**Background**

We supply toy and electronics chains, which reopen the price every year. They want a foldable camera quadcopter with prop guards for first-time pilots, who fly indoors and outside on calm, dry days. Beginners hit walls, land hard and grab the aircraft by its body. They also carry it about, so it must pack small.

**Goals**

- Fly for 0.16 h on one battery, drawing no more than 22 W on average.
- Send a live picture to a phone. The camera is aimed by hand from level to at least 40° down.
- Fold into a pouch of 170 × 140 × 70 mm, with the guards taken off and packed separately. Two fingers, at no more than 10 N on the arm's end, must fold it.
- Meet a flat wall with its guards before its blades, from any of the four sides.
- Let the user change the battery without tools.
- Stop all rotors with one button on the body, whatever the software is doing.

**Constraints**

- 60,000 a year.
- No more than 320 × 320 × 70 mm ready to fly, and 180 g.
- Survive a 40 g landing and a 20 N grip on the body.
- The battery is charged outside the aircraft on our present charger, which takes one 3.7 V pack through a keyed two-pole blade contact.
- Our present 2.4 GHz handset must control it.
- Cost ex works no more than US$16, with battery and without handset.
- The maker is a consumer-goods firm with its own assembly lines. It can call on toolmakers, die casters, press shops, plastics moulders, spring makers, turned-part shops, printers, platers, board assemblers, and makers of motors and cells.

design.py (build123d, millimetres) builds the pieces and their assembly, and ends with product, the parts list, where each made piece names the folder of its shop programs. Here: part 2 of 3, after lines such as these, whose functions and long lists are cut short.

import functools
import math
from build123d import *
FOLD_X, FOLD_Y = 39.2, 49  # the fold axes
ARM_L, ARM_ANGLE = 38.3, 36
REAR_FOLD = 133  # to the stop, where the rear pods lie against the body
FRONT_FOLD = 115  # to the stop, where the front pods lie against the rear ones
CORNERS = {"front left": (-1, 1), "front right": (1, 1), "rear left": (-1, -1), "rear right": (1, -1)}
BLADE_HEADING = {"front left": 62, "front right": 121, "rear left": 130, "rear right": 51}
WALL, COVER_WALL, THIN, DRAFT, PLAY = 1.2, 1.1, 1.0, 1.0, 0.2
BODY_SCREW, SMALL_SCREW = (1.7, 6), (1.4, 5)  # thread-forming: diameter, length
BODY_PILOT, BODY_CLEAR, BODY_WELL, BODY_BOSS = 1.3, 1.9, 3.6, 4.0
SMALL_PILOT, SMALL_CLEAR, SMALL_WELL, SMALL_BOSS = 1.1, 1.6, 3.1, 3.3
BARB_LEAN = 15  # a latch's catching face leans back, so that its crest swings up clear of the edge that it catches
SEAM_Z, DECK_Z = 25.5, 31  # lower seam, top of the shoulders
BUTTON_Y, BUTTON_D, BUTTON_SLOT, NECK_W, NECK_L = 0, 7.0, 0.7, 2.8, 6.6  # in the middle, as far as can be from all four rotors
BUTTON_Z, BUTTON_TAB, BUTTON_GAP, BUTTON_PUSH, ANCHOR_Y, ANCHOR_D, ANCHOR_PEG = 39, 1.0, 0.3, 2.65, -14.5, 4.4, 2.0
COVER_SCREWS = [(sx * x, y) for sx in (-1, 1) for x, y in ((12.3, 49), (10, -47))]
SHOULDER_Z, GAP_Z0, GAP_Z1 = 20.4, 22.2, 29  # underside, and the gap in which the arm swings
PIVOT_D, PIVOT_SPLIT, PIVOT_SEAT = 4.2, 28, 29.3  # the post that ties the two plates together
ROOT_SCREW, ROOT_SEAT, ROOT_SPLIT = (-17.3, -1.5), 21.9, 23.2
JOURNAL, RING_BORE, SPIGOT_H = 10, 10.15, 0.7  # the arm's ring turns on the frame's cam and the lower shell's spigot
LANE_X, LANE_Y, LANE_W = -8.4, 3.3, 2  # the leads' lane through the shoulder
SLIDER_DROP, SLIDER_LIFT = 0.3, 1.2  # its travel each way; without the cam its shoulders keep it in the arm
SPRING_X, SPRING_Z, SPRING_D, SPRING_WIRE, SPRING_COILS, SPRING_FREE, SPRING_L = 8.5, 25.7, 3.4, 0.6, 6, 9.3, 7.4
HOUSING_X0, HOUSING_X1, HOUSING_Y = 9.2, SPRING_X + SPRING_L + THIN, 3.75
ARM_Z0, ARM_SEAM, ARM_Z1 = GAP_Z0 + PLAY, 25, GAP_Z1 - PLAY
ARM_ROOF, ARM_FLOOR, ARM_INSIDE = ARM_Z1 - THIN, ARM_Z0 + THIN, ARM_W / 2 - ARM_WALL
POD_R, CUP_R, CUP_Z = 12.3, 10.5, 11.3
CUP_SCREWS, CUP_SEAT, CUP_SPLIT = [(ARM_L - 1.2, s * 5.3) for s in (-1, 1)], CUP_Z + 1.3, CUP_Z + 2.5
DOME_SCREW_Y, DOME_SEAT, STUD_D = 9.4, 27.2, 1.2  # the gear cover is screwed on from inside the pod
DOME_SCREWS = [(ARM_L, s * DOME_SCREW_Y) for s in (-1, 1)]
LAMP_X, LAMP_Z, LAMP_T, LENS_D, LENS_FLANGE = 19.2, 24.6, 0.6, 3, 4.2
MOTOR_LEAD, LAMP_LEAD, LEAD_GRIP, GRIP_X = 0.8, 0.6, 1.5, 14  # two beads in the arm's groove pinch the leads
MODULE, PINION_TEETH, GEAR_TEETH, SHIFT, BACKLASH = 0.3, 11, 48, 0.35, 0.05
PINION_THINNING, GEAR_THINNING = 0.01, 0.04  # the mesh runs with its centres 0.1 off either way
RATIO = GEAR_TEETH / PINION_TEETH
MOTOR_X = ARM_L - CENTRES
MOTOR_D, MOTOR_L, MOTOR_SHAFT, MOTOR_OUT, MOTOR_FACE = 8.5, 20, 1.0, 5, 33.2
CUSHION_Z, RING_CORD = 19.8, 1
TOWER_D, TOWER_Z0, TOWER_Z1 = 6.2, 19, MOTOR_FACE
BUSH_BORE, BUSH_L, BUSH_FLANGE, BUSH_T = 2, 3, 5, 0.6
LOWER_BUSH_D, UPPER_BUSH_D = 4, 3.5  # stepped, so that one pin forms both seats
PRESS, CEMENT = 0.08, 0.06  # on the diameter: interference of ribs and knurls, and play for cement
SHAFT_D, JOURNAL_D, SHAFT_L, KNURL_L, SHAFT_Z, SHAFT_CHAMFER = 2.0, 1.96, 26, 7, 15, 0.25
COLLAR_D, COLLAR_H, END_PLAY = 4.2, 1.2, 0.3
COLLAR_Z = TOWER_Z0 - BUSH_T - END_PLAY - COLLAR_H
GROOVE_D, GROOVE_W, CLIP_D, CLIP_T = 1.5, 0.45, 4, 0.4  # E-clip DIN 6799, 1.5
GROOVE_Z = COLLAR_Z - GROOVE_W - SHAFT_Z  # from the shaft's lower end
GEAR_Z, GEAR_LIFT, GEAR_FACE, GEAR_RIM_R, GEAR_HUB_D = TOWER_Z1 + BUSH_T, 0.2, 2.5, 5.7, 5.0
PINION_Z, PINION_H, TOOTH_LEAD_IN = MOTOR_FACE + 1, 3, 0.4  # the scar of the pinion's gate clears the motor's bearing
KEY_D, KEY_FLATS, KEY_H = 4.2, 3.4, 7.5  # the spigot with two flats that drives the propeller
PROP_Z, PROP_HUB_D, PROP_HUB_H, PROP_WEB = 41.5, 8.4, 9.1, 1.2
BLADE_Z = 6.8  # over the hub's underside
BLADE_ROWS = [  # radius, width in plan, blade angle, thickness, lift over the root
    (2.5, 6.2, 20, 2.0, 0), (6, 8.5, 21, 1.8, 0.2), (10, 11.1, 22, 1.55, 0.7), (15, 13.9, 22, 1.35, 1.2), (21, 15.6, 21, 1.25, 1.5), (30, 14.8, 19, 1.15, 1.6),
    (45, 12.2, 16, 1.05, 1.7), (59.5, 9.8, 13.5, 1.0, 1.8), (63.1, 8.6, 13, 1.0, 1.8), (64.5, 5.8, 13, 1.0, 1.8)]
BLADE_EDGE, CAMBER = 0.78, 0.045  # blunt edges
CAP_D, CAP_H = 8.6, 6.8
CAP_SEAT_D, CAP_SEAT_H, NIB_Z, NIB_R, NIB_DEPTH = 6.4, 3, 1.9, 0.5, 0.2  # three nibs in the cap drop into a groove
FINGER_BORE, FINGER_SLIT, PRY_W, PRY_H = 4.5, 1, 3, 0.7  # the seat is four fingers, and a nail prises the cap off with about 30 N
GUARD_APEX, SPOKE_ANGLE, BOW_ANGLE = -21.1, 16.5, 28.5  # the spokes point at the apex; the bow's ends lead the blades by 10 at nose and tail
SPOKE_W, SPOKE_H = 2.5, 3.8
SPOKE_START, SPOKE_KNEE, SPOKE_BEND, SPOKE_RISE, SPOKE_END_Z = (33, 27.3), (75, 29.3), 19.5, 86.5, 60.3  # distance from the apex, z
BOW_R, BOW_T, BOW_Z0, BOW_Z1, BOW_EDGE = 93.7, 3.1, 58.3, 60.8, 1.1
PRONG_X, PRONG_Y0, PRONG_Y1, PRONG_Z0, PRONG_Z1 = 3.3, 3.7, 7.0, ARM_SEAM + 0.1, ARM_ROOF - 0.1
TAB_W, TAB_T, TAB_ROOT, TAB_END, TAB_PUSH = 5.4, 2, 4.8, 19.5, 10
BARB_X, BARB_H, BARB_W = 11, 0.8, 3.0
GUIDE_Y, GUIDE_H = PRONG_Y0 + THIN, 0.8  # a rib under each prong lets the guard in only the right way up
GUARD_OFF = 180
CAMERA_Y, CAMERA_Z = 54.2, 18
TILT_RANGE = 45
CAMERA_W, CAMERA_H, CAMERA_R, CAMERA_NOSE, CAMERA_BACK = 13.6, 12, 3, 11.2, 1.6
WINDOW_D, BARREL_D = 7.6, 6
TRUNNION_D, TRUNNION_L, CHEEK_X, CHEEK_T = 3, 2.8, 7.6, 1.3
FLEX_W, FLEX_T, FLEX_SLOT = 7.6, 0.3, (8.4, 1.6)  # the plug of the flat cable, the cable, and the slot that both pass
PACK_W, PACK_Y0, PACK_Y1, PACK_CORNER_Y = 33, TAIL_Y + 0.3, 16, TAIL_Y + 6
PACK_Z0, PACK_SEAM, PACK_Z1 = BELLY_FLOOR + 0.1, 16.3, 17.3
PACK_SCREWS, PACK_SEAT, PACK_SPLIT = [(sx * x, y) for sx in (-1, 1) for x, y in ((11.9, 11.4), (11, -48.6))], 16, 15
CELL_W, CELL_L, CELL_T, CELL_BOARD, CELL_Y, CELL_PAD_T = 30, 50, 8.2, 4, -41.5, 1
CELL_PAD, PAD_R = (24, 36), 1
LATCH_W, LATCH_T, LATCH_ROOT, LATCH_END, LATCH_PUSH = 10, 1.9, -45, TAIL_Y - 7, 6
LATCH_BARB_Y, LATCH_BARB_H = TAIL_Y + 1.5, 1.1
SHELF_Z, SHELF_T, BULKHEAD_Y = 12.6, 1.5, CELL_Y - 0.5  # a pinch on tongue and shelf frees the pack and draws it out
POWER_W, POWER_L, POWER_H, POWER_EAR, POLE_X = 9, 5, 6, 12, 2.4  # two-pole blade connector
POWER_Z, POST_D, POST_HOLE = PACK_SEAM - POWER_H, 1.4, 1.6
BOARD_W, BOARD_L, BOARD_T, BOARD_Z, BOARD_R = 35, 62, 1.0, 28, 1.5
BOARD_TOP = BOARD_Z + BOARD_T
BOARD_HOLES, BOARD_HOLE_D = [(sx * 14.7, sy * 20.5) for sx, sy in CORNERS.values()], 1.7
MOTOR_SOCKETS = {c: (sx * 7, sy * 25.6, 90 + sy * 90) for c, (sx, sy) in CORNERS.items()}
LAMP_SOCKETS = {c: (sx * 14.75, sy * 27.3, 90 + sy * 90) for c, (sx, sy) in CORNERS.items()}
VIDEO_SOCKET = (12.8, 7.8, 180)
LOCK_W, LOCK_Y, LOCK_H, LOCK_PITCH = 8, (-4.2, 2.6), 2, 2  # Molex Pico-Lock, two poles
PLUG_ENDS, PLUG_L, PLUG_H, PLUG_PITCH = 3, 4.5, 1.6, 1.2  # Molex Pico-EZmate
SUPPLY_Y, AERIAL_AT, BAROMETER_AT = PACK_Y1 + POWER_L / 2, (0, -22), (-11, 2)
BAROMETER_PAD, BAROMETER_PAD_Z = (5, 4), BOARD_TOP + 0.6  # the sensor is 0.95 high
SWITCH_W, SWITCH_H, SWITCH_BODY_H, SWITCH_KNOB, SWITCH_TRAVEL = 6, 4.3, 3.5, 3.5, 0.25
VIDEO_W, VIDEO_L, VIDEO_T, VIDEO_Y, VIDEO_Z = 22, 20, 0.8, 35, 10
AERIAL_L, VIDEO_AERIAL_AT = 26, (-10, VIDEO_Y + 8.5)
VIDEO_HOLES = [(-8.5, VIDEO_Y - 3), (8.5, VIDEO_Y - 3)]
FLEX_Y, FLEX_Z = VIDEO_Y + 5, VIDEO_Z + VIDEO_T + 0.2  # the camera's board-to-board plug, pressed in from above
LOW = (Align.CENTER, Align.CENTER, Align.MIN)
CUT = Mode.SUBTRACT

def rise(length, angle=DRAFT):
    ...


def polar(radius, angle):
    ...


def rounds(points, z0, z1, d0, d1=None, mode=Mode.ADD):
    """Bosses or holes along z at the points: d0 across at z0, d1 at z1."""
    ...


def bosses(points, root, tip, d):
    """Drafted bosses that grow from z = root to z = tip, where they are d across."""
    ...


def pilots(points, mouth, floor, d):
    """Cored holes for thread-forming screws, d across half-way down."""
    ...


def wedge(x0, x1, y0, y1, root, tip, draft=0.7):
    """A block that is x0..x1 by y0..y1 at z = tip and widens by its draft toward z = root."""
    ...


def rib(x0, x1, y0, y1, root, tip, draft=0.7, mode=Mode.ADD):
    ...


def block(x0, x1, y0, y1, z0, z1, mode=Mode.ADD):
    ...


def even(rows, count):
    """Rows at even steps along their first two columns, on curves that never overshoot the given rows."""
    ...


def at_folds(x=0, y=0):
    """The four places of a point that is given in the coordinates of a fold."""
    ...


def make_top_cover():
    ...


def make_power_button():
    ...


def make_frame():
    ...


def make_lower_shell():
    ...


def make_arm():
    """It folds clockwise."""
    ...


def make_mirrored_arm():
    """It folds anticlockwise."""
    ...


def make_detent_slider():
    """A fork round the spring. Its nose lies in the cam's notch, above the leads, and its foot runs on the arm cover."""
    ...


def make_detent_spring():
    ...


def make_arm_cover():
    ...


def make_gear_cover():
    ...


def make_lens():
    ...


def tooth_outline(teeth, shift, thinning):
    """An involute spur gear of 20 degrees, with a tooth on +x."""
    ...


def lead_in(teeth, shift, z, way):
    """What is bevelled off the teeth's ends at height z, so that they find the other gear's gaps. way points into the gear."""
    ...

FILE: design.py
def key_section(z, grow):
    with BuildSketch(Plane.XY.offset(z)) as section:
        Circle(KEY_D / 2 + grow)
        Rectangle(2 * KEY_D, KEY_FLATS + 2 * grow, mode=Mode.INTERSECT)
    return section.sketch


def make_main_gear():
    """Its origin is the hub's lower face, which runs on the upper bush."""
    lift, shoulder_z, top = GEAR_LIFT, PROP_Z - GEAR_Z - PLAY, PROP_Z - GEAR_Z + KEY_H  # the propeller's web is clamped on the top
    with BuildPart() as gear:
        extrude(tooth_outline(GEAR_TEETH, -SHIFT, GEAR_THINNING).moved(Pos(0, 0, lift)), GEAR_FACE, dir=(0, 0, 1))
        add(lead_in(GEAR_TEETH, -SHIFT, lift, 1), mode=CUT)
        rounds([(0, 0)], lift, lift + GEAR_FACE - THIN, 2 * GEAR_RIM_R, mode=CUT)
        with Locations((0, 0, lift + GEAR_FACE)):
            with PolarLocations((GEAR_RIM_R + GEAR_HUB_D / 2) / 2, 5):
                Hole(1.1, GEAR_FACE)
        rounds([(0, 0)], 0, lift + GEAR_FACE, GEAR_HUB_D)
        rounds([(0, 0)], lift + GEAR_FACE, shoulder_z, GEAR_HUB_D, GEAR_HUB_D - 0.14)
        loft([key_section(shoulder_z, 0.07), key_section(top, 0)], ruled=True)
        rounds([(0, 0)], 0, SHAFT_Z + SHAFT_L - GEAR_Z, SHAFT_D - PRESS, mode=CUT)
        rounds([(0, 0)], 0, 0.3, SHAFT_D + 0.4, SHAFT_D - PRESS, mode=CUT)
        pilots([(0, 0)], top, top - 6, BODY_PILOT)
    return gear.part


def make_pinion():
    with BuildPart() as pinion:
        extrude(tooth_outline(PINION_TEETH, SHIFT, PINION_THINNING), PINION_H, dir=(0, 0, 1))
        add(lead_in(PINION_TEETH, SHIFT, PINION_H, -1), mode=CUT)
        rounds([(0, 0)], 0, PINION_H, MOTOR_SHAFT - 0.01, mode=CUT)  # the motor's knurl bites into it
        rounds([(0, 0)], 0, 0.2, MOTOR_SHAFT + 0.25, MOTOR_SHAFT - 0.01, mode=CUT)
    return pinion.part


def make_rotor_shaft():
    with BuildPart() as shaft:
        Cylinder(JOURNAL_D / 2, SHAFT_L - KNURL_L, align=LOW)
        rounds([(0, 0)], SHAFT_L - KNURL_L, SHAFT_L, SHAFT_D)  # knurled, for the gear
        chamfer(shaft.edges().group_by(Axis.Z)[0] + shaft.edges().group_by(Axis.Z)[-1], SHAFT_CHAMFER)
        rounds([(0, 0)], GROOVE_Z, GROOVE_Z + GROOVE_W, SHAFT_D, mode=CUT)
        rounds([(0, 0)], GROOVE_Z, GROOVE_Z + GROOVE_W, GROOVE_D)
    return shaft.part


def make_collar():
    """It lies on the clip, and carries the rotor's thrust to the lower bush."""
    with BuildPart() as collar:
        Cylinder(COLLAR_D / 2, COLLAR_H, align=LOW)
        Hole(JOURNAL_D / 2 + 0.06)
    return collar.part


def blade_stations(hand):
    """For each radius along +x: the trailing edge, the middle of the camber line, the leading edge, and the thickness. hand 1 turns anticlockwise."""
    stations = []
    for r, width, angle, thickness, lift in even(BLADE_ROWS, 26):
        middle, to_nose = Vector(r, 0, BLADE_Z + lift), Vector(0, hand * width / 2, rise(width / 2, angle))
        stations.append((middle - to_nose, middle + Vector(0, 0, CAMBER * width), middle + to_nose, thickness))
    return stations


def propeller(hand):
    sections = []
    for tail, middle, nose, thickness in blade_stations(hand):
        edge, bulge = Vector(0, 0, BLADE_EDGE / 2), Vector(0, 0, thickness / 2 + 0.08)
        sections.append(Wire([Edge.make_three_point_arc(tail + edge, middle + bulge, nose + edge), Edge.make_line(nose + edge, nose - edge),
                              Edge.make_three_point_arc(nose - edge, middle - bulge, tail - edge), Edge.make_line(tail - edge, tail + edge)]))
    blade, r = Solid.make_loft(sections), PROP_HUB_D / 2
    with BuildPart() as prop:
        with BuildSketch(Plane.YZ):
            Polygon((0, 0), (r - 0.8, 0), (r, BLADE_Z - 1.5), (r, BLADE_Z + 1.5), (r - 0.03, PROP_HUB_H), (CAP_SEAT_D / 2, PROP_HUB_H),
                    (CAP_SEAT_D / 2, PROP_HUB_H + CAP_SEAT_H - 0.3), (CAP_SEAT_D / 2 - 0.2, PROP_HUB_H + CAP_SEAT_H), (0, PROP_HUB_H + CAP_SEAT_H), align=None)
            with Locations((CAP_SEAT_D / 2 + NIB_R - NIB_DEPTH, PROP_HUB_H + NIB_Z)):
                Circle(NIB_R, mode=CUT)
        revolve(axis=Axis.Z)
        with PolarLocations(0, 2):
            add(blade)
        loft([key_section(0, 0.11), key_section(KEY_H, 0.04)], ruled=True, mode=CUT)
        with BuildSketch(Plane.XY.offset(KEY_H)):  # clears the scar of the gear's gate, either way round
            SlotOverall(KEY_D, 1.5)
        extrude(amount=PLAY, mode=CUT)
        with Locations((0, 0, PROP_HUB_H + CAP_SEAT_H)):
            CounterBoreHole(BODY_CLEAR / 2, FINGER_BORE / 2, PROP_HUB_H + CAP_SEAT_H - KEY_H - PROP_WEB)
        with Locations((0, 0, PROP_HUB_H)):
            for turn in (-45, 45):
                Box(PROP_HUB_D, FINGER_SLIT, CAP_SEAT_H, rotation=(0, 0, turn), align=LOW, mode=CUT)
        for s in (-1, 1):
            block(-PRY_W / 2, PRY_W / 2, s * (CAP_SEAT_D / 2 + 0.1), s * PROP_HUB_D, PROP_HUB_H - PRY_H, PROP_HUB_H, mode=CUT)
    return prop.part


def make_propeller_a():
    return propeller(-1)


def make_propeller_b():
    return propeller(1)


def make_cap():
    r, bore = CAP_D / 2, CAP_SEAT_D / 2 + 0.05
    centre = CAP_H - r + 0.05
    with BuildPart() as cap:
        with BuildSketch(Plane.XZ):
            with BuildLine():
                flank = Polyline((bore, centre), (bore, 0.2), (bore + 0.2, 0), (r, 0), (r - 0.05, centre))
                RadiusArc(flank @ 1, (0, CAP_H), -(r - 0.05))
                Line((0, CAP_H), (0, centre + bore))
                RadiusArc((0, centre + bore), flank @ 0, bore)
            make_face()
        revolve(axis=Axis.Z)
        with Locations((0, 0, NIB_Z)):
            with PolarLocations(CAP_SEAT_D / 2 + NIB_R - NIB_DEPTH, 3, 60):
                Sphere(NIB_R)
    return cap.part


# ================================================================ guard
def spoke_path():
    """Knee, middle and end of the bend, and the spoke's end, each as (distance from the apex, z)."""
    start, knee = Vector(SPOKE_START), Vector(SPOKE_KNEE)
    slope = math.degrees(math.atan2(knee.Y - start.Y, knee.X - start.X))
    centre = knee + Vector(polar(SPOKE_BEND, slope + 90))
    middle, end = (centre + Vector(polar(SPOKE_BEND, a - 90)) for a in ((slope + SPOKE_RISE) / 2, SPOKE_RISE))
    tip = end + Vector(polar((SPOKE_END_Z - end.Y) / math.sin(math.radians(SPOKE_RISE)), SPOKE_RISE))
    return [(p.X, p.Y) for p in (knee, middle, end, tip)]


def make_guard():
    knee, middle, end, tip = spoke_path()
    w, h, apex = SPOKE_W / 2, SPOKE_H / 2, Pos(GUARD_APEX, 0, 0)
    with BuildPart() as spoke:
        with BuildLine(Plane.XZ) as path:
            Line(SPOKE_START, knee)
            ThreePointArc(knee, middle, end)
            Line(end, tip)
        with BuildSketch(Plane(path.line @ 0, x_dir=(0, 1, 0), z_dir=path.line % 0)):
            Polygon((w, -0.3), (w, 0.3), (w - 0.45, h), (0.45 - w, h), (-w, 0.3), (-w, -0.3), (0.45 - w, -h), (w - 0.45, -h), align=None)
        sweep(path=path.line)
    with BuildPart() as bow:
        with BuildSketch(Plane.XZ) as section:
            with Locations((BOW_R, BOW_Z0)):
                Rectangle(BOW_T, BOW_Z1 - BOW_Z0, align=(Align.MIN, Align.MIN))
            fillet(section.vertices().sort_by_distance((0, 0, 0))[1:], BOW_EDGE)
        revolve(axis=Axis.Z, revolution_arc=2 * BOW_ANGLE)
        ends = bow.faces().filter_by(GeomType.PLANE).filter_by(Axis.Z, reverse=True)
        fillet(ends.edges(), BOW_EDGE - 0.2)
    with BuildPart() as guard:
        # Root: two prongs that slide into the pod, with pads that stop on its wall
        with BuildSketch(Plane.XY.offset(PRONG_Z0)):
            seat = math.sqrt((POD_R + 0.02) ** 2 - (PRONG_Y1 + 0.15) ** 2)
            Polygon((PRONG_X, 0), (TAB_ROOT, 0), (TAB_ROOT, PRONG_Y0), (16.2, PRONG_Y0), (15.2, 11.5), (8.6, 9.7), (seat, PRONG_Y1 + 0.15), (seat, PRONG_Y1),
                    (PRONG_X + 0.6, PRONG_Y1), (PRONG_X, PRONG_Y1 - 0.6), align=None)
            mirror(about=Plane.XZ)
        extrude(amount=PRONG_Z1 - PRONG_Z0, dir=(0, 0, 1))
        for s in (-1, 1):
            block(PRONG_X, POD_R - 1, s * PRONG_Y0, s * GUIDE_Y, PRONG_Z0 - GUIDE_H, PRONG_Z0)
        # Latch: a tab with a barb and a ridge for the finger
        block(TAB_ROOT, TAB_END, -TAB_W / 2, TAB_W / 2, PRONG_Z1 - TAB_T, PRONG_Z1)
        rib(TAB_END - 1.5, TAB_END - 0.3, -TAB_W / 2 + 0.3, TAB_W / 2 - 0.3, PRONG_Z1, PRONG_Z1 + 1.2, 8)
        with BuildSketch(Plane.XZ):
            Polygon((BARB_X - 2.3, PRONG_Z1), (BARB_X, PRONG_Z1), (BARB_X - rise(BARB_H, BARB_LEAN), PRONG_Z1 + BARB_H),
                    (BARB_X - 0.5, PRONG_Z1 + BARB_H), align=None)
        extrude(amount=BARB_W / 2, both=True)
        add([spoke.part.moved(apex * Rot(0, 0, s * SPOKE_ANGLE)) for s in (-1, 1)])
        add(bow.part.moved(apex * Rot(0, 0, -BOW_ANGLE)))
    return guard.part


# ================================================================ camera, about its tilt axis; it looks along +y
def camera_section(y, inset):
    with BuildSketch(Plane.XZ.offset(-y)) as section:
        RectangleRounded(CAMERA_W - 2 * inset, CAMERA_H - 2 * inset, CAMERA_R - inset)
    return section.sketch


def make_camera_shell():
    taper = rise(CAMERA_NOSE - CAMERA_BACK)
    with BuildPart() as shell:
        loft([camera_section(CAMERA_BACK, 0), camera_section(CAMERA_NOSE, taper)], ruled=True)
        fillet(shell.faces().sort_by(Axis.Y)[-1].edges(), 0.7)
        loft([camera_section(CAMERA_BACK + 1.6, COVER_WALL), camera_section(CAMERA_NOSE - 1.6, COVER_WALL + taper)], ruled=True, mode=CUT)
        extrude(camera_section(CAMERA_BACK, COVER_WALL), 1.6, dir=(0, 1, 0), mode=CUT)
        with Locations(Plane.XZ.offset(-CAMERA_NOSE).reverse()):
            CounterSinkHole(BARREL_D / 2 + 0.05, WINDOW_D / 2, 2, 90)
    return shell.part


def make_camera_back():
    with BuildPart() as back:
        loft([camera_section(-CAMERA_BACK, 0.03), camera_section(0, 0), camera_section(CAMERA_BACK, 0.03)], ruled=True)
        Cylinder(TRUNNION_D / 2, CAMERA_W + 2 * TRUNNION_L, rotation=(0, 90, 0))
        chamfer(back.edges().group_by(Axis.X)[0] + back.edges().group_by(Axis.X)[-1], 0.3)
        extrude(camera_section(CAMERA_BACK, COVER_WALL + CEMENT / 2), 1.4, dir=(0, 1, 0))  # the lip that is cemented into the shell
        loft([camera_section(-CAMERA_BACK + 1.1, 2.3), camera_section(CAMERA_BACK + 1.4, 2.24)], ruled=True, mode=CUT)
        for s in (-1, 1):
            block(-4.8, 4.8, -CAMERA_BACK + 1, 0.8, s * 1.6, s * 2.7)  # the module is glued on these ribs
        with BuildSketch(Plane.XZ):
            RectangleRounded(*FLEX_SLOT, 0.3)
        extrude(amount=CAMERA_BACK, mode=CUT)
    return back.part


# ================================================================ battery
def pack_plan(z, inset):
    half = PACK_W / 2 - inset
    with BuildSketch(Plane.XY.offset(z)) as outline:
        with BuildLine():
            corner = PACK_CORNER_Y + 0.7 * inset
            Polyline((half, corner), (half, PACK_Y1 - inset), (-half, PACK_Y1 - inset), (-half, corner))
            ThreePointArc((-half, corner), (0, PACK_Y0 + inset), (half, corner))
        make_face()
        fillet(outline.vertices(), 2.2 - inset)
    return outline.sketch


def socket_notch():
    return wedge(-POWER_W / 2 - 0.1, POWER_W / 2 + 0.1, PACK_Y1 - 2, PACK_Y1 + 1, PACK_SEAM + 1, POWER_Z)


def latch_notch():
    return wedge(-LATCH_W / 2 - 0.6, LATCH_W / 2 + 0.6, LATCH_END - 2, PACK_Y0 + 3, PACK_SEAM + 1, SHELF_Z)


def make_battery_case():
    floor, taper = PACK_Z0 + THIN, rise(PACK_SEAM - PACK_Z0, 0.6)
    with BuildPart() as case:
        loft([pack_plan(PACK_Z0, taper), pack_plan(PACK_SEAM, 0)], ruled=True)
        fillet(case.edges().group_by(Axis.Z)[0], 0.8)  # leads the pack into the bay
        loft([pack_plan(floor, THIN + taper), pack_plan(PACK_SEAM, THIN)], ruled=True, mode=CUT)
        bosses(PACK_SCREWS, floor, PACK_SPLIT, SMALL_BOSS)
        pilots(PACK_SCREWS, PACK_SPLIT, PACK_SPLIT - 6, SMALL_PILOT)
        # Seat of the socket: a notch in the front wall, and a post behind each of its ears
        add(socket_notch(), mode=CUT)
        for s in (-1, 1):
            rib(s * (POWER_W / 2 + 0.25), s * (POWER_EAR / 2 + 0.8), PACK_Y1 - 3.6, PACK_Y1 - 2.4, floor, PACK_SEAM, 0.5)
        rib(-0.5, 0.5, PACK_Y1 - POWER_L, PACK_Y1 - 0.6, floor, POWER_Z)
        # Room for the latch to dip, the shelf that the finger takes from below, and a bulkhead that shuts the cell in
        add(latch_notch(), mode=CUT)
        block(-LATCH_W / 2, LATCH_W / 2, LATCH_END, PACK_Y0 + THIN, SHELF_Z - SHELF_T, SHELF_Z)
        rib(-LATCH_W / 2 + 0.4, LATCH_W / 2 - 0.4, LATCH_END + 0.4, LATCH_END + 1.6, SHELF_Z - SHELF_T, SHELF_Z - SHELF_T - 1.2, 8)
        rib(0.6 - PACK_W / 2, PACK_W / 2 - 0.6, BULKHEAD_Y - THIN, BULKHEAD_Y, floor, PACK_Z1 - LATCH_T, 0.55)
    return case.part


def make_battery_lid():
    with BuildPart() as lid:
        extrude(pack_plan(PACK_SEAM, 0), PACK_Z1 - PACK_SEAM, dir=(0, 0, 1))
        rounds(PACK_SCREWS, PACK_SPLIT, PACK_SEAM, SMALL_WELL + 2 * THIN)
        (x, y), under = PACK_SCREWS[-1], PACK_Z1 - LATCH_T
        block(-x, x, y, BULKHEAD_Y, under, PACK_SEAM)  # ties the latch's root to the rear screws
        rounds(PACK_SCREWS, PACK_SEAT, PACK_Z1, SMALL_WELL, mode=CUT)
        rounds(PACK_SCREWS, PACK_SPLIT, PACK_SEAT, SMALL_CLEAR, mode=CUT)
        # Latch: a tongue with a barb and a ridge for the thumb
        block(-LATCH_W / 2 - 1, LATCH_W / 2 + 1, LATCH_END, LATCH_ROOT, under, PACK_Z1, mode=CUT)
        block(-LATCH_W / 2, LATCH_W / 2, LATCH_END, LATCH_ROOT, under, PACK_Z1)
        rib(-LATCH_W / 2 + 0.4, LATCH_W / 2 - 0.4, LATCH_END + 0.4, LATCH_END + 1.6, PACK_Z1, PACK_Z1 + 1.4, 8)
        with BuildSketch(Plane.YZ):
            Polygon((LATCH_BARB_Y, PACK_Z1), (LATCH_BARB_Y + 3, PACK_Z1), (LATCH_BARB_Y + 0.6, PACK_Z1 + LATCH_BARB_H),
                    (LATCH_BARB_Y + rise(LATCH_BARB_H, BARB_LEAN), PACK_Z1 + LATCH_BARB_H), align=None)
        extrude(amount=2.5, both=True)
    return lid.part


def foam(width, length, thickness):
    with BuildPart() as pad:
        with BuildSketch():
            RectangleRounded(width, length, PAD_R)
        extrude(amount=thickness)
    return pad.part


def make_cell_pad():
    return foam(*CELL_PAD, CELL_PAD_T)


def make_barometer_pad():
    return foam(BAROMETER_PAD[0], BAROMETER_PAD[0], BAROMETER_PAD[1])


def board_outline():
    with BuildSketch() as outline:
        Rectangle(BOARD_W, BOARD_L)
        fillet(outline.vertices(), BOARD_R)
    return outline.sketch


def make_flight_board():
    with BuildPart() as board:
        with BuildSketch():
            add(board_outline())
            with Locations(*BOARD_HOLES):
                Circle(BOARD_HOLE_D / 2, mode=CUT)
            with Locations((-POLE_X, SUPPLY_Y), (POLE_X, SUPPLY_Y)):
                Circle(POST_HOLE / 2, mode=CUT)
        extrude(amount=BOARD_T)
    return board.part


# ================================================================ bought parts
def make_screw(d, length):
    head_r, head_h = 0.95 * d, 0.83 * d
    with BuildPart() as screw:
        with BuildSketch(Plane.XZ):
            Polygon((0, -length), (0.1 * d, -length), (d / 2, 0.8 * d - length), (d / 2, 0), (head_r, 0), (head_r, 0.55 * head_h), (0.68 * head_r, head_h), (0, head_h), align=None)
        revolve(axis=Axis.Z)
        with BuildSketch(Plane.XY.offset(head_h)):
            Rectangle(d, 0.22 * d)
            Rectangle(0.22 * d, d)
        extrude(amount=-0.55 * head_h, mode=CUT)
    return screw.part


def make_motor_can():
    with BuildPart() as can:
        rounds([(0, 0)], -MOTOR_L, 0, MOTOR_D)
        fillet(can.edges().group_by(Axis.Z)[-1], 0.4)
        rounds([(0, 0)], 0, 0.5, 3)  # nose of the front bearing
        rounds([(0, 0)], -MOTOR_L, 0.4 - MOTOR_L, MOTOR_D - 1, mode=CUT)  # the rear cap lies inside the rim
        rounds([(0, 0)], 2 - MOTOR_L, 0.5, MOTOR_SHAFT + 0.06, mode=CUT)
    return can.part


def make_motor_shaft():
    with BuildPart() as shaft:
        rounds([(0, 0)], 2.05 - MOTOR_L, MOTOR_OUT, MOTOR_SHAFT)
        chamfer(shaft.edges().group_by(Axis.Z)[-1], 0.1)
        with Locations((0, 0, PINION_Z - MOTOR_FACE + PINION_H / 2)):  # straight knurl
            with PolarLocations(MOTOR_SHAFT / 2 - 0.03, 8):
                Box(PRESS + 0.05, 0.1, PINION_H - 0.6)
    return shaft.part


def make_clip():
    """It opens toward -x."""
    with BuildPart() as clip:
        with BuildSketch():
            Circle(CLIP_D / 2)
            Circle(GROOVE_D / 2, mode=CUT)
            Polygon((0, 0.64), (-CLIP_D / 2, 0.64), (-CLIP_D / 2, -0.64), (0, -0.64), align=None, mode=CUT)
        extrude(amount=CLIP_T)
    return clip.part


def make_bush(d):
    with BuildPart() as bush:
        Cylinder(BUSH_FLANGE / 2, BUSH_T, align=LOW)
        rounds([(0, 0)], BUSH_T - BUSH_L, 0, d)
        chamfer(bush.edges().group_by(Axis.Z)[0], 0.15)
        Hole(BUSH_BORE / 2)
    return bush.part


def make_o_ring(bore, cord):
    with BuildPart() as ring:
        Torus((bore + cord) / 2, cord / 2)
    return ring.part


def make_lamp():
    with BuildPart() as lamp:
        Box(4, 4.6, LAMP_T, align=LOW)
        block(-0.8, 0.8, -0.4, 0.4, -0.7, 0)
    return lamp.part


def make_camera_module():
    with BuildPart() as module:
        block(-4, 4, 0.8, 5, -3.5, 3.5)
        with BuildSketch(Plane.XZ.offset(-5)):
            Circle(BARREL_D / 2)
        extrude(amount=-(CAMERA_NOSE - 5.9))
        with Locations(Plane.XZ.offset(0.9 - CAMERA_NOSE).reverse()):
            CounterSinkHole(0.9, 2.1, 0.7, 140)
    return module.part

def make_video_board():
    with BuildPart() as board:
        with BuildSketch():
            RectangleRounded(VIDEO_W, VIDEO_L, 1)
            with Locations(*[(x, y - VIDEO_Y) for x, y in VIDEO_HOLES]):
                Circle(SMALL_CLEAR / 2, mode=CUT)
        extrude(amount=VIDEO_T)
        block(-6, 6, -8.5, 1.5, VIDEO_T, VIDEO_T + 1.6)  # screening can
        with Locations((0, FLEX_Y - VIDEO_Y, VIDEO_T)):  # socket of the flat cable
            Box(FLEX_W, 2.8, 0.8, align=LOW)
        with Locations((0, FLEX_Y - VIDEO_Y, FLEX_Z - VIDEO_Z)):
            Box(FLEX_W - 1.2, 1.6, 0.8, align=LOW, mode=CUT)
    return board.part


def make_camera_plug():
    with BuildPart() as plug:
        Box(FLEX_W - 1.16, 1.64, 0.6, align=LOW)  # gripped by the socket's contacts
        block(-FLEX_W / 2, FLEX_W / 2, -1.6, 1.6, 0.6, 1.1)  # the cable's end on its stiffener
    return plug.part


def make_aerial():
    with BuildPart() as aerial:
        with BuildLine(Plane.YZ) as path:
            FilletPolyline((0, 0), (0, 3), (-AERIAL_L, 3), radius=1.5)
        with BuildSketch():
            Circle(0.4)
        sweep(path=path.line)
    return aerial.part


def make_cell():
    with BuildPart() as cell:
        block(-CELL_W / 2, CELL_W / 2, 0, CELL_L - CELL_BOARD, 0, CELL_T)
        fillet(cell.edges().filter_by(Axis.Y), CELL_T * 0.3)
        block(1 - CELL_W / 2, CELL_W / 2 - 1, CELL_L - CELL_BOARD, CELL_L, 0.1 * CELL_T, 0.9 * CELL_T)  # protection board under its tape
    return cell.part


def make_battery_socket():
    """Its mating face lies on y = 0 and looks to +y."""
    with BuildPart() as socket:
        block(-POWER_W / 2, POWER_W / 2, -POWER_L, 0, 0, POWER_H)
        block(-POWER_EAR / 2, POWER_EAR / 2, -2.2, -1.2, 0, POWER_H)
        for s, height in ((-1, 3.1), (1, 4.1)):  # unlike blades key it
            block(s * POLE_X - 0.3, s * POLE_X + 0.3, -4.2, 0, (POWER_H - height) / 2, (POWER_H + height) / 2, mode=CUT)
    return socket.part


def make_bay_connector():
    """It hangs under the flight board on a riser, with its two posts soldered through it."""
    board, middle = BOARD_Z - POWER_Z, SUPPLY_Y - PACK_Y1
    with BuildPart() as plug:
        block(-POWER_EAR / 2, POWER_EAR / 2, 1.3, 2.3, 0, POWER_H)
        chamfer(plug.edges().group_by(Axis.Z)[0], 0.35)
        block(-POWER_W / 2, POWER_W / 2, 0, POWER_L, 0, POWER_H)
        block(-POWER_W / 2 + 0.5, POWER_W / 2 - 0.5, middle - 1.5, middle + 1.5, POWER_H, board)
        rounds([(-POLE_X, middle), (POLE_X, middle)], board, board + BOARD_T + 0.8, POST_D)
        for s, height in ((-1, 3), (1, 4)):
            block(s * POLE_X - 0.3, s * POLE_X + 0.3, -4, 0, (POWER_H - height) / 2, (POWER_H + height) / 2)
    return plug.part


def make_lead_socket(poles):
    """The plug presses in from above; its leads leave toward -y."""
    half = (PLUG_ENDS + (poles - 1) * PLUG_PITCH) / 2
    with BuildPart() as socket:
        block(-half, half, -2.5, PLUG_L - 2.5, 0, PLUG_H - 0.2)
        block(0.6 - half, half - 0.6, -1.7, PLUG_L - 3.1, 0.3, PLUG_H, mode=CUT)
        block(1 - half, half - 1, -2.5, -1.7, 0.3, PLUG_H, mode=CUT)
    return socket.part


def make_lead_plug(poles):
    half = (PLUG_ENDS + (poles - 1) * PLUG_PITCH) / 2
    with BuildPart() as plug:
        block(0.58 - half, half - 0.58, -1.72, PLUG_L - 3.08, 0.3, PLUG_H)  # gripped by the socket's walls
        block(1 - half, half - 1, -2.8, -1.7, 0.3, PLUG_H)
    return plug.part


def make_motor_socket():
    """The plug pushes in from -y."""
    mouth, back = LOCK_Y
    with BuildPart() as socket:
        block(-LOCK_W / 2, LOCK_W / 2, mouth, back, 0, LOCK_H)
        block(1 - LOCK_W / 2, LOCK_W / 2 - 1, mouth, back - 1.5, 0.3, LOCK_H - 0.2, mode=CUT)
    return socket.part


def make_motor_plug():
    mouth, back = LOCK_Y
    with BuildPart() as plug:
        block(0.98 - LOCK_W / 2, LOCK_W / 2 - 0.98, mouth, back - 1.5, 0.28, LOCK_H - 0.18)  # gripped by the socket's walls
        block(0.6 - LOCK_W / 2, LOCK_W / 2 - 0.6, mouth - 1.5, mouth, 0.1, LOCK_H)
    return plug.part


def make_switch_body():
    with BuildPart() as body:
        Box(SWITCH_W, SWITCH_W, SWITCH_BODY_H, align=LOW)
        with GridLocations(SWITCH_W + 1.5, 4.5, 2, 2):
            Box(1.5, 0.7, 0.3, align=LOW)
        rounds([(0, 0)], SWITCH_BODY_H - 0.8 - SWITCH_TRAVEL, SWITCH_BODY_H, SWITCH_KNOB + 0.06, mode=CUT)
    return body.part


def make_switch_knob():
    with BuildPart() as knob:
        rounds([(0, 0)], SWITCH_BODY_H - 0.8, SWITCH_H, SWITCH_KNOB)
        chamfer(knob.edges().group_by(Axis.Z)[-1], 0.15)
    return knob.part


# ================================================================ places
def arm_heading(corner):
    sx, sy = CORNERS[corner]
    x, y = polar(1, ARM_ANGLE)
    return math.degrees(math.atan2(sy * y, sx * x))


def hand(corner):
    """1 where the B propeller turns anticlockwise and the arm folds clockwise, -1 on the other diagonal."""
    return math.prod(CORNERS[corner])


def on_board(x, y, turn):
    return Pos(x, y, BOARD_TOP) * Rot(0, 0, turn)


FLIP = Rot(180, 0, 0)
ARMS = {c: Pos(sx * FOLD_X, sy * FOLD_Y) * Rot(0, 0, arm_heading(c)) for c, (sx, sy) in CORNERS.items()}
PODS = {c: ARMS[c] * Pos(ARM_L, 0) for c in CORNERS}
ROTORS = {c: PODS[c] * Rot(0, 0, BLADE_HEADING[c] - arm_heading(c)) for c in CORNERS}
MOTORS = {c: ARMS[c] * Pos(MOTOR_X, 0) * Rot(0, 0, 180 - RATIO * (BLADE_HEADING[c] - arm_heading(c))) for c in CORNERS}
MOTOR_PLUGS, LAMP_PLUGS = ({c: on_board(*sockets[c]) for c in CORNERS} for sockets in (MOTOR_SOCKETS, LAMP_SOCKETS))
VIDEO_PLUG = on_board(*VIDEO_SOCKET)
CAMERA, SWITCH, POWER = Pos(0, CAMERA_Y, CAMERA_Z), on_board(0, BUTTON_Y, 90), Pos(0, PACK_Y1, POWER_Z)
CELL_Z = PACK_Z0 + THIN + CELL_PAD_T

if __name__ == "__main__":
    arm, arm_cover, gear_cover, guard, lens, lamp = make_arm(), make_arm_cover(), make_gear_cover(), make_guard(), make_lens(), make_lamp()
    can, motor_shaft, pinion, gear, shaft, collar = make_motor_can(), make_motor_shaft(), make_pinion(), make_main_gear(), make_rotor_shaft(), make_collar()
    mirrored_arm, slider, spring = make_mirrored_arm(), make_detent_slider(), make_detent_spring()
    propeller_a, propeller_b, cap, clip, aerial = make_propeller_a(), make_propeller_b(), make_cap(), make_clip(), make_aerial()
    upper_bush, lower_bush = make_bush(UPPER_BUSH_D), make_bush(LOWER_BUSH_D)
    cushion, friction_ring = make_o_ring(MOTOR_D, RING_CORD), make_o_ring(TRUNNION_D, RING_CORD)
    body_screw, small_screw = make_screw(*BODY_SCREW), make_screw(*SMALL_SCREW)
    motor_socket, motor_plug, lamp_socket, lamp_plug = make_motor_socket(), make_motor_plug(), make_lead_socket(2), make_lead_plug(2)
    assembly = Compound(children=[
        Location() * make_lower_shell(),  # Lower shell-1
        Location() * make_frame(),  # Frame-1
        Location() * make_top_cover(),  # Top cover-1
        Location() * make_power_button(),  # Power button-1
        *[ARMS[c] * arm for c in CORNERS if hand(c) > 0],  # Arm
        *[ARMS[c] * mirrored_arm for c in CORNERS if hand(c) < 0],  # Mirrored arm
        *[ARMS[c] * slider for c in CORNERS],  # Detent slider
        *[ARMS[c] * Pos(SPRING_X, 0, SPRING_Z) * Rot(0, 90, 0) * spring for c in CORNERS],  # Detent spring
        *[ARMS[c] * arm_cover for c in CORNERS],  # Arm cover
        *[PODS[c] * gear_cover for c in CORNERS],  # Gear cover
        *[PODS[c] * guard for c in CORNERS],  # Guard
        *[ARMS[c] * Pos(LAMP_X, 0, ARM_FLOOR) * lens for c in CORNERS],  # Lamp lens
        *[ARMS[c] * Pos(LAMP_X, 0, LAMP_Z) * lamp for c in CORNERS],  # Arm lamp
        *[ARMS[c] * Pos(MOTOR_X, 0, MOTOR_FACE) * can for c in CORNERS],  # Motor can
        *[MOTORS[c] * Pos(0, 0, MOTOR_FACE) * motor_shaft for c in CORNERS],  # Motor shaft
        *[MOTORS[c] * Pos(0, 0, PINION_Z) * pinion for c in CORNERS],  # Pinion
        *[ARMS[c] * Pos(MOTOR_X, 0, CUSHION_Z) * cushion for c in CORNERS],  # Motor cushion
        *[PODS[c] * Pos(0, 0, TOWER_Z1) * upper_bush for c in CORNERS],  # Upper bush
        *[PODS[c] * Pos(0, 0, TOWER_Z0) * FLIP * lower_bush for c in CORNERS],  # Lower bush
        *[ROTORS[c] * Pos(0, 0, SHAFT_Z) * shaft for c in CORNERS],  # Rotor shaft
        *[ROTORS[c] * Pos(0, 0, GEAR_Z) * gear for c in CORNERS],  # Main gear
        *[ROTORS[c] * Pos(0, 0, COLLAR_Z) * collar for c in CORNERS],  # Collar
        *[PODS[c] * Pos(0, 0, COLLAR_Z - GROOVE_W) * clip for c in CORNERS],  # Shaft clip
        *[ROTORS[c] * Pos(0, 0, PROP_Z) * propeller_a for c in CORNERS if hand(c) < 0],  # Propeller A
        *[ROTORS[c] * Pos(0, 0, PROP_Z) * propeller_b for c in CORNERS if hand(c) > 0],  # Propeller B
        *[ROTORS[c] * Pos(0, 0, PROP_Z + KEY_H + PROP_WEB) * body_screw for c in CORNERS],  # Propeller screw
        *[ROTORS[c] * Pos(0, 0, PROP_Z + PROP_HUB_H) * cap for c in CORNERS],  # Cap
        *[ARMS[c] * Pos(x, y, CUP_SEAT) * FLIP * small_screw for c in CORNERS for x, y in CUP_SCREWS],  # Pod screw
        *[ARMS[c] * Pos(x, y, DOME_SEAT) * FLIP * small_screw for c in CORNERS for x, y in DOME_SCREWS],  # Gear cover screw
        *[Pos(x, y, PIVOT_SEAT) * body_screw for x, y in at_folds()],  # Pivot screw
        *[Pos(x, y, ROOT_SEAT) * FLIP * body_screw for x, y in at_folds(*ROOT_SCREW)],  # Root screw
        *[Pos(x, y, SEAM_Z) * FLIP * body_screw for x, y in COVER_SCREWS],  # Cover screw
        CAMERA * make_camera_shell(),  # Camera shell-1
        CAMERA * make_camera_back(),  # Camera back-1
        CAMERA * make_camera_module(),  # Camera module-1
        *[CAMERA * Pos(s * (CAMERA_W / 2 + CHEEK_X) / 2, 0) * Rot(0, 90, 0) * friction_ring for s in (-1, 1)],  # Friction ring
        Pos(0, FLEX_Y, FLEX_Z) * make_camera_plug(),  # Camera plug-1
        Pos(0, VIDEO_Y, VIDEO_Z) * make_video_board(),  # Video board-1
        *[Pos(x, y, VIDEO_Z + VIDEO_T) * small_screw for x, y in VIDEO_HOLES],  # Video screw
        Pos(0, 0, BOARD_Z) * make_flight_board(),  # Flight board-1
        *[Pos(x, y, BOARD_TOP) * small_screw for x, y in BOARD_HOLES],  # Board screw
        *[MOTOR_PLUGS[c] * motor_socket for c in CORNERS],  # Motor socket
        *[MOTOR_PLUGS[c] * motor_plug for c in CORNERS],  # Motor plug
        *[LAMP_PLUGS[c] * lamp_socket for c in CORNERS],  # Lamp socket
        *[LAMP_PLUGS[c] * lamp_plug for c in CORNERS],  # Lamp plug
        VIDEO_PLUG * make_lead_socket(4),  # Lead socket-1
        VIDEO_PLUG * make_lead_plug(4),  # Lead plug-1
        SWITCH * make_switch_body(),  # Power switch-1
        SWITCH * make_switch_knob(),  # Switch knob-1
        Pos(*BAROMETER_AT, BAROMETER_PAD_Z) * make_barometer_pad(),  # Barometer pad-1
        *[Pos(*at, z) * aerial for at, z in ((AERIAL_AT, BOARD_TOP), (VIDEO_AERIAL_AT, VIDEO_Z + VIDEO_T))],  # Aerial
        POWER * make_bay_connector(),  # Bay connector-1
        Location() * make_battery_case(),  # Battery case-1
        Location() * make_battery_lid(),  # Battery lid-1
        Pos(0, CELL_Y + (CELL_L - CELL_BOARD) / 2, PACK_Z0 + THIN) * make_cell_pad(),  # Cell pad-1
        Pos(0, CELL_Y, CELL_Z) * make_cell(),  # Cell-1
        POWER * make_battery_socket(),  # Battery socket-1
        *[Pos(x, y, PACK_SEAT) * small_screw for x, y in PACK_SCREWS],  # Battery screw
    ])

    # ------------------------------------------------------------ what the product is
    def spot(place, x=0, y=0, z=0):
        return [round(v, 3) for v in (place * Pos(x, y, z)).position]

    def way(place, x=0, y=0, z=0):
        return [round(b - a, 4) for a, b in zip(spot(place), spot(place, x, y, z))]

    def copies(name, count):
        return [f"{name}-{k + 1}" for k in range(count)]

    def moulded(name, material="ABS", finish="#18181a plastic"):
        return {"folder": name, "material": material, "finish": finish}

    def bought(name, material, finish, grams):
        return {"bought": name, "material": material, "finish": finish, "grams": grams}

    def put(names, way_in=None, travel=20):
        step = {"put": names.split(", ") if isinstance(names, str) else names}
        return {**step, "from": way_in, "travel": travel} if way_in else step

    def cable(d, colour, points):
        """A lead through points (body, place), each passed along the circle through it and its neighbours."""
        p = [Vector(*at) for _, at in points]
        steps = [Vector(), *((b - a) / (b - a).length ** 2 for a, b in zip(p, p[1:])), Vector()]
        ways = [before + after for before, after in zip(steps, steps[1:])]
        return {"d": d, "finish": f"{colour} plastic", "through": [[body, [round(v, 2) for v in at], [round(v, 3) for v in w.normalized()]] for (body, at), w in zip(points, ways)]}

    def leads(d, colours, points):
        """Leads that lie side by side along points (body, place, pitch). Seen from their plug, the first colour is pole 1."""
        p, sides = [Vector(*at) for _, at, _ in points], []
        for before, after in zip(p[:1] + p, p[1:] + p[-1:]):
            side = (after - before).normalized().cross(Vector(UP))
            side = side.normalized() if side.length > 0.5 else sides[-1]
            sides.append(-side if sides and side.dot(sides[-1]) < 0 else side)
        return [cable(d, colour, [(body, tuple(at + side * pitch * ((len(colours) - 1) / 2 - k))) for (body, _, pitch), at, side in zip(points, p, sides)])
                for k, colour in enumerate(colours)]

    UP, DOWN, AFT = [0, 0, 1], [0, 0, -1], [0, -1, 0]
    GLOSS, MATT = "#0c0c0d plastic", "#232325 plastic"
    MOTOR = "coreless motor 8.5 x 20, shaft 1 with knurl, 3.7 V, 46000 rpm, 2.2 A, winding 0.53 ohm"
    BUSH = "flanged sintered bush 2 x {} x 3, flange 5 x 0.6"
    SWITCH_NAME = "tactile switch 6 x 6 x 4.3, surface mount, 2.6 N"
    BIG, SMALL = ({"bought": f"TAPPING {d}x{length}"} for d, length in (BODY_SCREW, SMALL_SCREW))
    pieces = {
        "Top cover": moulded("top_cover", finish=GLOSS), "Frame": moulded("frame", finish=GLOSS), "Lower shell": moulded("lower_shell"),
        "Power button": moulded("power_button", finish=GLOSS), "Arm": moulded("arm", finish=MATT), "Arm cover": moulded("arm_cover", finish=MATT), "Gear cover": moulded("gear_cover", finish=GLOSS),
        "Mirrored arm": moulded("mirrored_arm", finish=MATT), "Detent slider": moulded("detent_slider", "acetal (POM)", "white plastic"),
        "Detent spring": {"folder": "detent_spring", "material": "spring steel", "finish": "steel"},
        "Guard": moulded("guard", "PP", MATT), "Lamp lens": moulded("lens", "PC", "clear"),
        "Pinion": moulded("pinion", "PA6", "white plastic"), "Main gear": moulded("main_gear", "acetal (POM)"), "Collar": moulded("collar", "acetal (POM)", "white plastic"),
        "Rotor shaft": {"folder": "rotor_shaft", "material": "stainless steel 304", "finish": "stainless steel"},
        "Propeller A": moulded("propeller_a", "PP", MATT), "Propeller B": moulded("propeller_b", "PP", MATT), "Cap": moulded("cap", finish="chrome"),
        "Camera shell": moulded("camera_shell"), "Camera back": moulded("camera_back"),
        "Battery case": moulded("battery_case"), "Battery lid": moulded("battery_lid"),
        "Cell pad": {"folder": "cell_pad", "material": "foam", "finish": "black foam"},
        "Barometer pad": {"folder": "barometer_pad", "material": "foam", "finish": "black foam"},
        "Flight board": {"folder": "flight_board", "material": "FR4", "finish": "red"},
        "Motor can": bought(MOTOR, "steel, nickel plated", "nickel", 5.47), "Motor shaft": bought(MOTOR, "stainless steel", "steel", 0.18),
        "Shaft clip": {"bought": f"DIN6799 {GROOVE_D}"},
        "Upper bush": bought(BUSH.format(UPPER_BUSH_D), "sintered bronze, oil-soaked", "bronze", 0.17),
        "Lower bush": bought(BUSH.format(LOWER_BUSH_D), "sintered bronze, oil-soaked", "bronze", 0.2),
        "Motor cushion": {"bought": f"ORING {MOTOR_D}x{RING_CORD}"}, "Friction ring": {"bought": f"ORING {TRUNNION_D}x{RING_CORD}"},
        "Arm lamp": bought("LED lamp board 4 x 4.6 with resistor, 3.7 V 20 mA", "FR4", "white", 0.05),
        "Camera module": bought("CMOS camera module 8 x 7, 3 MP, 60 degrees, 30 fps, with flat cable", "plastic and glass", "#101018 plastic", 0.8),
        "Camera plug": bought("board-to-board plug, 24 poles, 0.4 pitch, on the flat cable's end", "LCP and brass", "black plastic", 0.03),
        "Video board": bought("Wi-Fi video module 22 x 20, 2.4 GHz, 3.7 V 0.9 W", "FR4", "green", 2.5),
        "Aerial": bought("wire aerial for 2.4 GHz, sleeved", "copper wire in pvc", "grey plastic", 0.05),
        "Cell": bought("lithium polymer pouch cell 823050, 3.7 V, 1000 mAh, 20 C, with protection board, 15 A fuse and thermistor", "cell in aluminium foil", "aluminium", 23),
        "Battery socket": bought("blade battery socket, 2 poles, 15 A, keyed", "nylon and tinned brass", "black plastic", 0.5),
        "Bay connector": bought("blade battery plug for a board, 2 poles, 15 A, keyed", "nylon and tinned brass", "black plastic", 1.1),
        "Motor socket": bought("Molex Pico-Lock header 205338, 2 poles, 4.5 A", "nylon and brass", "black plastic", 0.12),
        "Motor plug": bought("Molex Pico-Lock plug 205341, 2 poles, 4.5 A, keyed", "nylon and brass", "black plastic", 0.1),
        "Lamp socket": bought("Molex Pico-EZmate header 78171, 2 poles, 2.5 A", "LCP and brass", "black plastic", 0.03),
        "Lamp plug": bought("Molex Pico-EZmate plug 78172, 2 poles, 2.5 A, keyed", "LCP and brass", "white plastic", 0.03),
        "Lead socket": bought("Molex Pico-EZmate header 78171, 4 poles, 2.5 A", "LCP and brass", "black plastic", 0.05),
        "Lead plug": bought("Molex Pico-EZmate plug 78172, 4 poles, 2.5 A, keyed", "LCP and brass", "white plastic", 0.05),
        "Power switch": bought(SWITCH_NAME, "pa6", "black plastic", 0.25), "Switch knob": bought(SWITCH_NAME, "pom", "grey plastic", 0.025),
        **{name: BIG for name in ("Propeller screw", "Pivot screw", "Root screw", "Cover screw")},
        **{name: SMALL for name in ("Pod screw", "Gear cover screw", "Video screw", "Board screw", "Battery screw")}}

    bodies = {"body": ["Lower shell-1"], "switch knob": ["Switch knob-1"],
              "camera": ["Camera shell-1", "Camera back-1", "Camera module-1", *copies("Friction ring", 2)],
              "battery": ["Battery case-1", "Battery lid-1", "Cell pad-1", "Cell-1", "Battery socket-1", *copies("Battery screw", 4)]}
    joints = [
        {"name": "camera tilt", "type": "hinge", "on": "body", "moves": "camera", "at": spot(CAMERA), "axis": [-1, 0, 0], "range": [0, TILT_RANGE],
         "holds_by": ["Friction ring-1", "Lower shell-1"]},
        {"name": "battery", "type": "slide", "on": "body", "moves": "battery", "at": [0, PACK_Y1, PACK_Z0], "axis": AFT, "range": [0, 76], "comes_out": True,
         "after": {"battery latch": LATCH_PUSH}, "holds_by": ["Battery lid-1", "Frame-1"]},
        {"name": "switch", "type": "slide", "on": "body", "moves": "switch knob", "at": spot(SWITCH, z=SWITCH_H), "axis": DOWN, "range": [0, SWITCH_TRAVEL]}]
    limbs = [
        {"name": "button tab", "of": "Power button-1", "at": [0, ANCHOR_Y + 2.6, BUTTON_Z + BUTTON_TAB / 2], "axis": [-1, 0, 0], "range": [0, BUTTON_PUSH],
         "box": [[-BUTTON_D, ANCHOR_Y + 2.6, DECK_Z], [BUTTON_D, BUTTON_Y + BUTTON_D, BUTTON_Z + 4]]},
        {"name": "battery latch", "of": "Battery lid-1", "at": [0, LATCH_ROOT, PACK_Z1 - LATCH_T / 2], "axis": [1, 0, 0], "range": [0, LATCH_PUSH],
         "box": [[-LATCH_W / 2 - 0.3, LATCH_END - 1, PACK_Z1 - LATCH_T - 0.3], [LATCH_W / 2 + 0.3, LATCH_ROOT, PACK_Z1 + 2]]}]
    followers = [{"joint": "switch", "between": ["Switch knob-1", "button tab"], "toward": -1}]
    stops = [{"joint": "camera tilt", "at": 0, "between": ["Camera shell-1", "Frame-1"]},
             {"joint": "camera tilt", "at": TILT_RANGE, "between": ["Camera back-1", "Lower shell-1"]},
             {"joint": "battery", "at": 0, "between": ["Battery case-1", "Lower shell-1"]}]
    # The foam pads are self-adhesive on one face; the barometer's hangs from the top cover, and its bare face lies on the sensor
    joins = [["Power button-1", "Top cover-1", "glue"], ["Camera shell-1", "Camera back-1", "glue"], ["Camera module-1", "Camera back-1", "glue"],
             ["Cell pad-1", "Battery case-1", "glue"], ["Cell-1", "Cell pad-1", "glue"], ["Barometer pad-1", "Top cover-1", "glue"],
             ["Aerial-2", "Video board-1", "solder"], ["Camera plug-1", "Video board-1", "press"], ["Lead plug-1", "Lead socket-1", "press"],
             *[[part, "Flight board-1", "solder"] for part in ("Aerial-1", "Power switch-1", "Bay connector-1", "Lead socket-1", *copies("Motor socket", 4), *copies("Lamp socket", 4))]]
    couples, drives, springs, arm_steps, plug_steps, rotor_steps, cables = [], [], [], [], [], [], []

    for n, c in enumerate(CORNERS, 1):
        s, (sx, sy) = hand(c), CORNERS[c]
        prop, beam_copy = f"Propeller {'B' if s > 0 else 'A'}-{1 + (sy < 0)}", f"{'Arm' if s > 0 else 'Mirrored arm'}-{1 + (sy < 0)}"
        fold = FRONT_FOLD if sy > 0 else REAR_FOLD
        pod_screws, dome_screws = ([f"{name}-{2 * n - 1}", f"{name}-{2 * n}"] for name in ("Pod screw", "Gear cover screw"))
        own = lambda *names: [f"{name}-{n}" for name in names]
        bodies[f"{c} arm"] = [beam_copy, *own("Arm cover", "Detent spring", "Gear cover", "Lamp lens", "Arm lamp", "Motor can", "Motor cushion", "Upper bush", "Lower bush"),
                              *pod_screws, *dome_screws]
        bodies[f"{c} rotor"] = own("Rotor shaft", "Main gear", "Collar", "Shaft clip", "Propeller screw", "Cap") + [prop]
        bodies[f"{c} motor"], bodies[f"{c} guard"], bodies[f"{c} detent"] = own("Motor shaft", "Pinion"), own("Guard"), own("Detent slider")
        # The rear arms fold first, and the front ones close on them. A guard locks nothing, but past 37 degrees it meets its neighbour, so it comes off
        joints += [
            {"name": f"{c} fold", "type": "hinge", "on": "body", "moves": f"{c} arm", "at": spot(ARMS[c], z=ARM_SEAM), "axis": [0, 0, -s], "range": [0, fold],
             "after": {f"{c} guard": GUARD_OFF}, "holds_by": [f"Detent slider-{n}", "Frame-1"]},
            {"name": f"{c} detent", "type": "slide", "on": f"{c} arm", "moves": f"{c} detent", "at": spot(ARMS[c], SPRING_X, 0, SPRING_Z), "axis": way(ARMS[c], 1),
             "range": [-SLIDER_DROP, SLIDER_LIFT]},
            {"name": f"{c} rotor", "type": "hinge", "on": f"{c} arm", "moves": f"{c} rotor", "at": spot(PODS[c], z=GEAR_Z), "axis": [0, 0, s]},
            {"name": f"{c} motor", "type": "hinge", "on": f"{c} arm", "moves": f"{c} motor", "at": spot(MOTORS[c], z=MOTOR_FACE), "axis": [0, 0, s]},
            {"name": f"{c} guard", "type": "slide", "on": f"{c} arm", "moves": f"{c} guard", "at": spot(PODS[c], POD_R, 0, PRONG_Z0), "axis": way(PODS[c], 1),
             "range": [0, GUARD_OFF], "comes_out": True, "after": {f"{c} guard latch": TAB_PUSH}, "holds_by": [f"Guard-{n}", beam_copy]}]
        limbs += [
            {"name": f"{c} guard latch", "of": f"Guard-{n}", "at": spot(PODS[c], TAB_ROOT, 0, PRONG_Z1 - TAB_T / 2), "axis": way(PODS[c], 0, 1), "range": [0, TAB_PUSH],
             "box": [[TAB_ROOT + 0.1, -TAB_W / 2 - 0.3, PRONG_Z1 - TAB_T - 0.3], [TAB_END + 1, TAB_W / 2 + 0.3, PRONG_Z1 + 2]]}]
        followers.append({"joint": f"{c} detent", "between": [f"Detent slider-{n}", "Frame-1"], "toward": -1})
        springs.append({"copy": f"Detent spring-{n}", "from": [f"{c} detent", spot(ARMS[c], SPRING_X, 0, SPRING_Z)], "to": [f"{c} arm", spot(ARMS[c], SPRING_X + SPRING_L, 0, SPRING_Z)]})
        stops += [{"joint": f"{c} fold", "at": at, "between": [beam_copy, "Lower shell-1"]} for at in (0, fold)]
        couples.append({"follows": f"{c} motor", "drive": f"{c} rotor", "ratio": -RATIO, "between": own("Pinion", "Main gear")})
        drives.append({"joint": f"{c} rotor", "by": own("Motor can", "Motor shaft"), "rated": 0.004, "peak": 0.006, "speed": 43200, "brake": False})
        joins += [[part, beam_copy, "press"] for part in own("Upper bush", "Lower bush", "Motor can")]
        joins += [own(a, b) + ["press"] for a, b in (("Pinion", "Motor shaft"), ("Main gear", "Rotor shaft"), ("Motor plug", "Motor socket"), ("Lamp plug", "Lamp socket"))]
        joins.append(own("Motor cushion", "Motor can") + ["press"])  # rolled on, and squeezed by a fifth when the cup goes on
        joins += [own("Lamp lens", "Arm cover") + ["glue"], [f"Arm lamp-{n}", beam_copy, "glue"], own("Shaft clip", "Rotor shaft") + ["snap"], [f"Cap-{n}", prop, "snap"]]
        # The gear drops into mesh in view, after the motor is pressed home. All leads are pinched in the arm before its cover goes on.
        arm_steps.append({"group": f"{c} arm", "steps": [
            put([beam_copy]), put(own("Upper bush"), UP), put(own("Lower bush"), DOWN), put(own("Arm lamp"), DOWN),
            {"group": f"{c} motor", "steps": [put(own("Motor can", "Motor shaft")), put(own("Pinion"), UP)]}, put([f"@{c} motor"], DOWN, 30), put(own("Motor cushion"), DOWN),
            {"group": f"{c} shaft", "steps": [put(own("Rotor shaft")), put(own("Main gear"), UP)]}, put([f"@{c} shaft"], UP, 25), put(own("Collar"), DOWN),
            put(own("Shaft clip"), way(PODS[c], 1), 15), put(own("Gear cover"), UP, 30), put(dome_screws, DOWN),
            put(own("Detent slider"), DOWN), put(own("Detent spring"), DOWN),
            {"group": f"{c} cover", "steps": [put(own("Arm cover")), put(own("Lamp lens"), UP)]}, put([f"@{c} cover"], DOWN), put(pod_screws, DOWN)]})
        plug_steps += [put(own("Motor plug"), way(MOTOR_PLUGS[c], 0, -1), 7), put(own("Lamp plug"), UP)]
        arm_steps.append(put([f"@{c} arm"], UP, 30))
        rotor_steps += [put([prop], UP), put(own("Propeller screw"), UP), put(own("Cap"), UP), put(own("Guard"), way(PODS[c], 1), 15)]

        # Motor and lamp each have a pair of leads and a plug. From the plug a pair makes a loop in the frame's well, and runs through the lane,
        # round the post inside the fence, and under the slider into the arm's groove. Folding draws 7 mm out of the loop, along that closed way.
        link, in_arm, in_well = f"{c} arm", lambda x, y, z: spot(ARMS[c], x, s * y, z), lambda x, y, z: (sx * x, sy * y, z)
        groove, over = -(HOUSING_Y + ARM_INSIDE) / 2, (MOTOR_LEAD + LAMP_LEAD) / 2
        on_plate, on_spigot, on_cover = (z + MOTOR_LEAD / 2 + 0.05 for z in (GAP_Z0, GAP_Z0 + SPIGOT_H, ARM_FLOOR))
        through_fold = [("body", LANE_X - 13.5, LANE_Y, on_plate), ("body", LANE_X - 5, LANE_Y, on_plate), ("body", LANE_X - 0.4, LANE_Y, on_spigot - 0.2),
                        *[("body", x, y, on_spigot) for x, y in ((-5.2, 1.5), (-3.2, 1.7), (-1.9, 2.5), (0, 3))], (link, 1.4, 2.6, on_spigot + 0.1),
                        *[(link, x, y, on_cover) for x, y in ((4.9, -1.3), (8.3, -4.3), (HOUSING_X0 + 0.8, groove), (GRIP_X - 2, groove), (GRIP_X, groove))]]
        loop = [(7, 38.6, 30), (7, 41.7, 29), (7, 43, 26.6), (7.1, 42, 24), (7.9, 39.2, 22.9), (10.2, 36.6, 22.6), (13.4, 35.8, 22.6), (16.6, 36.8, 22.6)]
        bend, rear = 2.6, MOTOR_FACE - MOTOR_L + 0.2
        to_motor = [(16.4, groove, on_cover), (18.3, -4.3, 24.4), (20.2, -3.2, 25.5), (21.8, -2.7, 25.6), (23.7, -2.1, 24.3), (23.6, -0.6, 18.2),
                    *[(MOTOR_X - 0.4 - bend + x, 0, rear + z) for x, z in (polar(bend, a) for a in range(180, 361, 45))], (MOTOR_X - 0.4, 0, rear + 0.2)]
        cables += leads(MOTOR_LEAD, ("red", "blue") if s < 0 else ("white", "black"), [
            *[("body", spot(MOTOR_PLUGS[c], 0, LOCK_Y[0] - y, LOCK_H / 2), LOCK_PITCH) for y in (1.5, 3)], *[("body", in_well(*p), MOTOR_LEAD) for p in loop],
            *[(body, in_arm(*p), MOTOR_LEAD) for body, *p in through_fold], *[(link, in_arm(*p), MOTOR_LEAD) for p in to_motor]])
        loop = [(14.75, 39, 30), (14.6, 42, 29.4), (14.2, 43.5, 27.3), (13.7, 42.7, 24.9), (13.5, 40.3, 23.9), (14.6, 37.8, 23.5), (17.2, 37.4, 23.4)]
        to_lamp = [(16.2, groove, 25.3), (17.8, -3.9, 25.9), (18.5, -2.6, 25.9), (18.6, -1.3, LAMP_Z + LAMP_T + LAMP_LEAD / 2)]
        cables += leads(LAMP_LEAD, ("yellow", "green"), [
            *[("body", spot(LAMP_PLUGS[c], 0, -y, 0.95), PLUG_PITCH) for y in (2.8, 4.3)], *[("body", in_well(*p), LAMP_LEAD) for p in loop],
            *[(body, in_arm(x, y, z + over), LAMP_LEAD) for body, x, y, z in through_fold], *[(link, in_arm(*p), LAMP_LEAD) for p in to_lamp]])

    for side, colour in ((1, "red"), (-1, "black")):
        x, z = side * POLE_X, POWER_Z + POWER_H / 2
        cables.append(cable(1.5, colour, [("battery", (x, CELL_Y + CELL_L, z - 0.5)), ("battery", (x, PACK_Y1 - POWER_L, z - 0.5))]))
    to_video = [(12, 17, 32), (11, 28, 32.4), (10.9, 32, 31.6), (10.9, 33.6, 28.5), (10.7, 33.6, 21), (9, 35.3, 16), (8.7, 38.6, 13.6)]
    cables += leads(LAMP_LEAD, ("red", "black", "white", "blue"), [
        *[("body", spot(VIDEO_PLUG, 0, -y, 0.95), PLUG_PITCH) for y in (2.8, 4.3)], *[("body", p, LAMP_LEAD) for p in to_video],
        ("body", (8.7, VIDEO_Y + 6, VIDEO_Z + VIDEO_T), 1)])
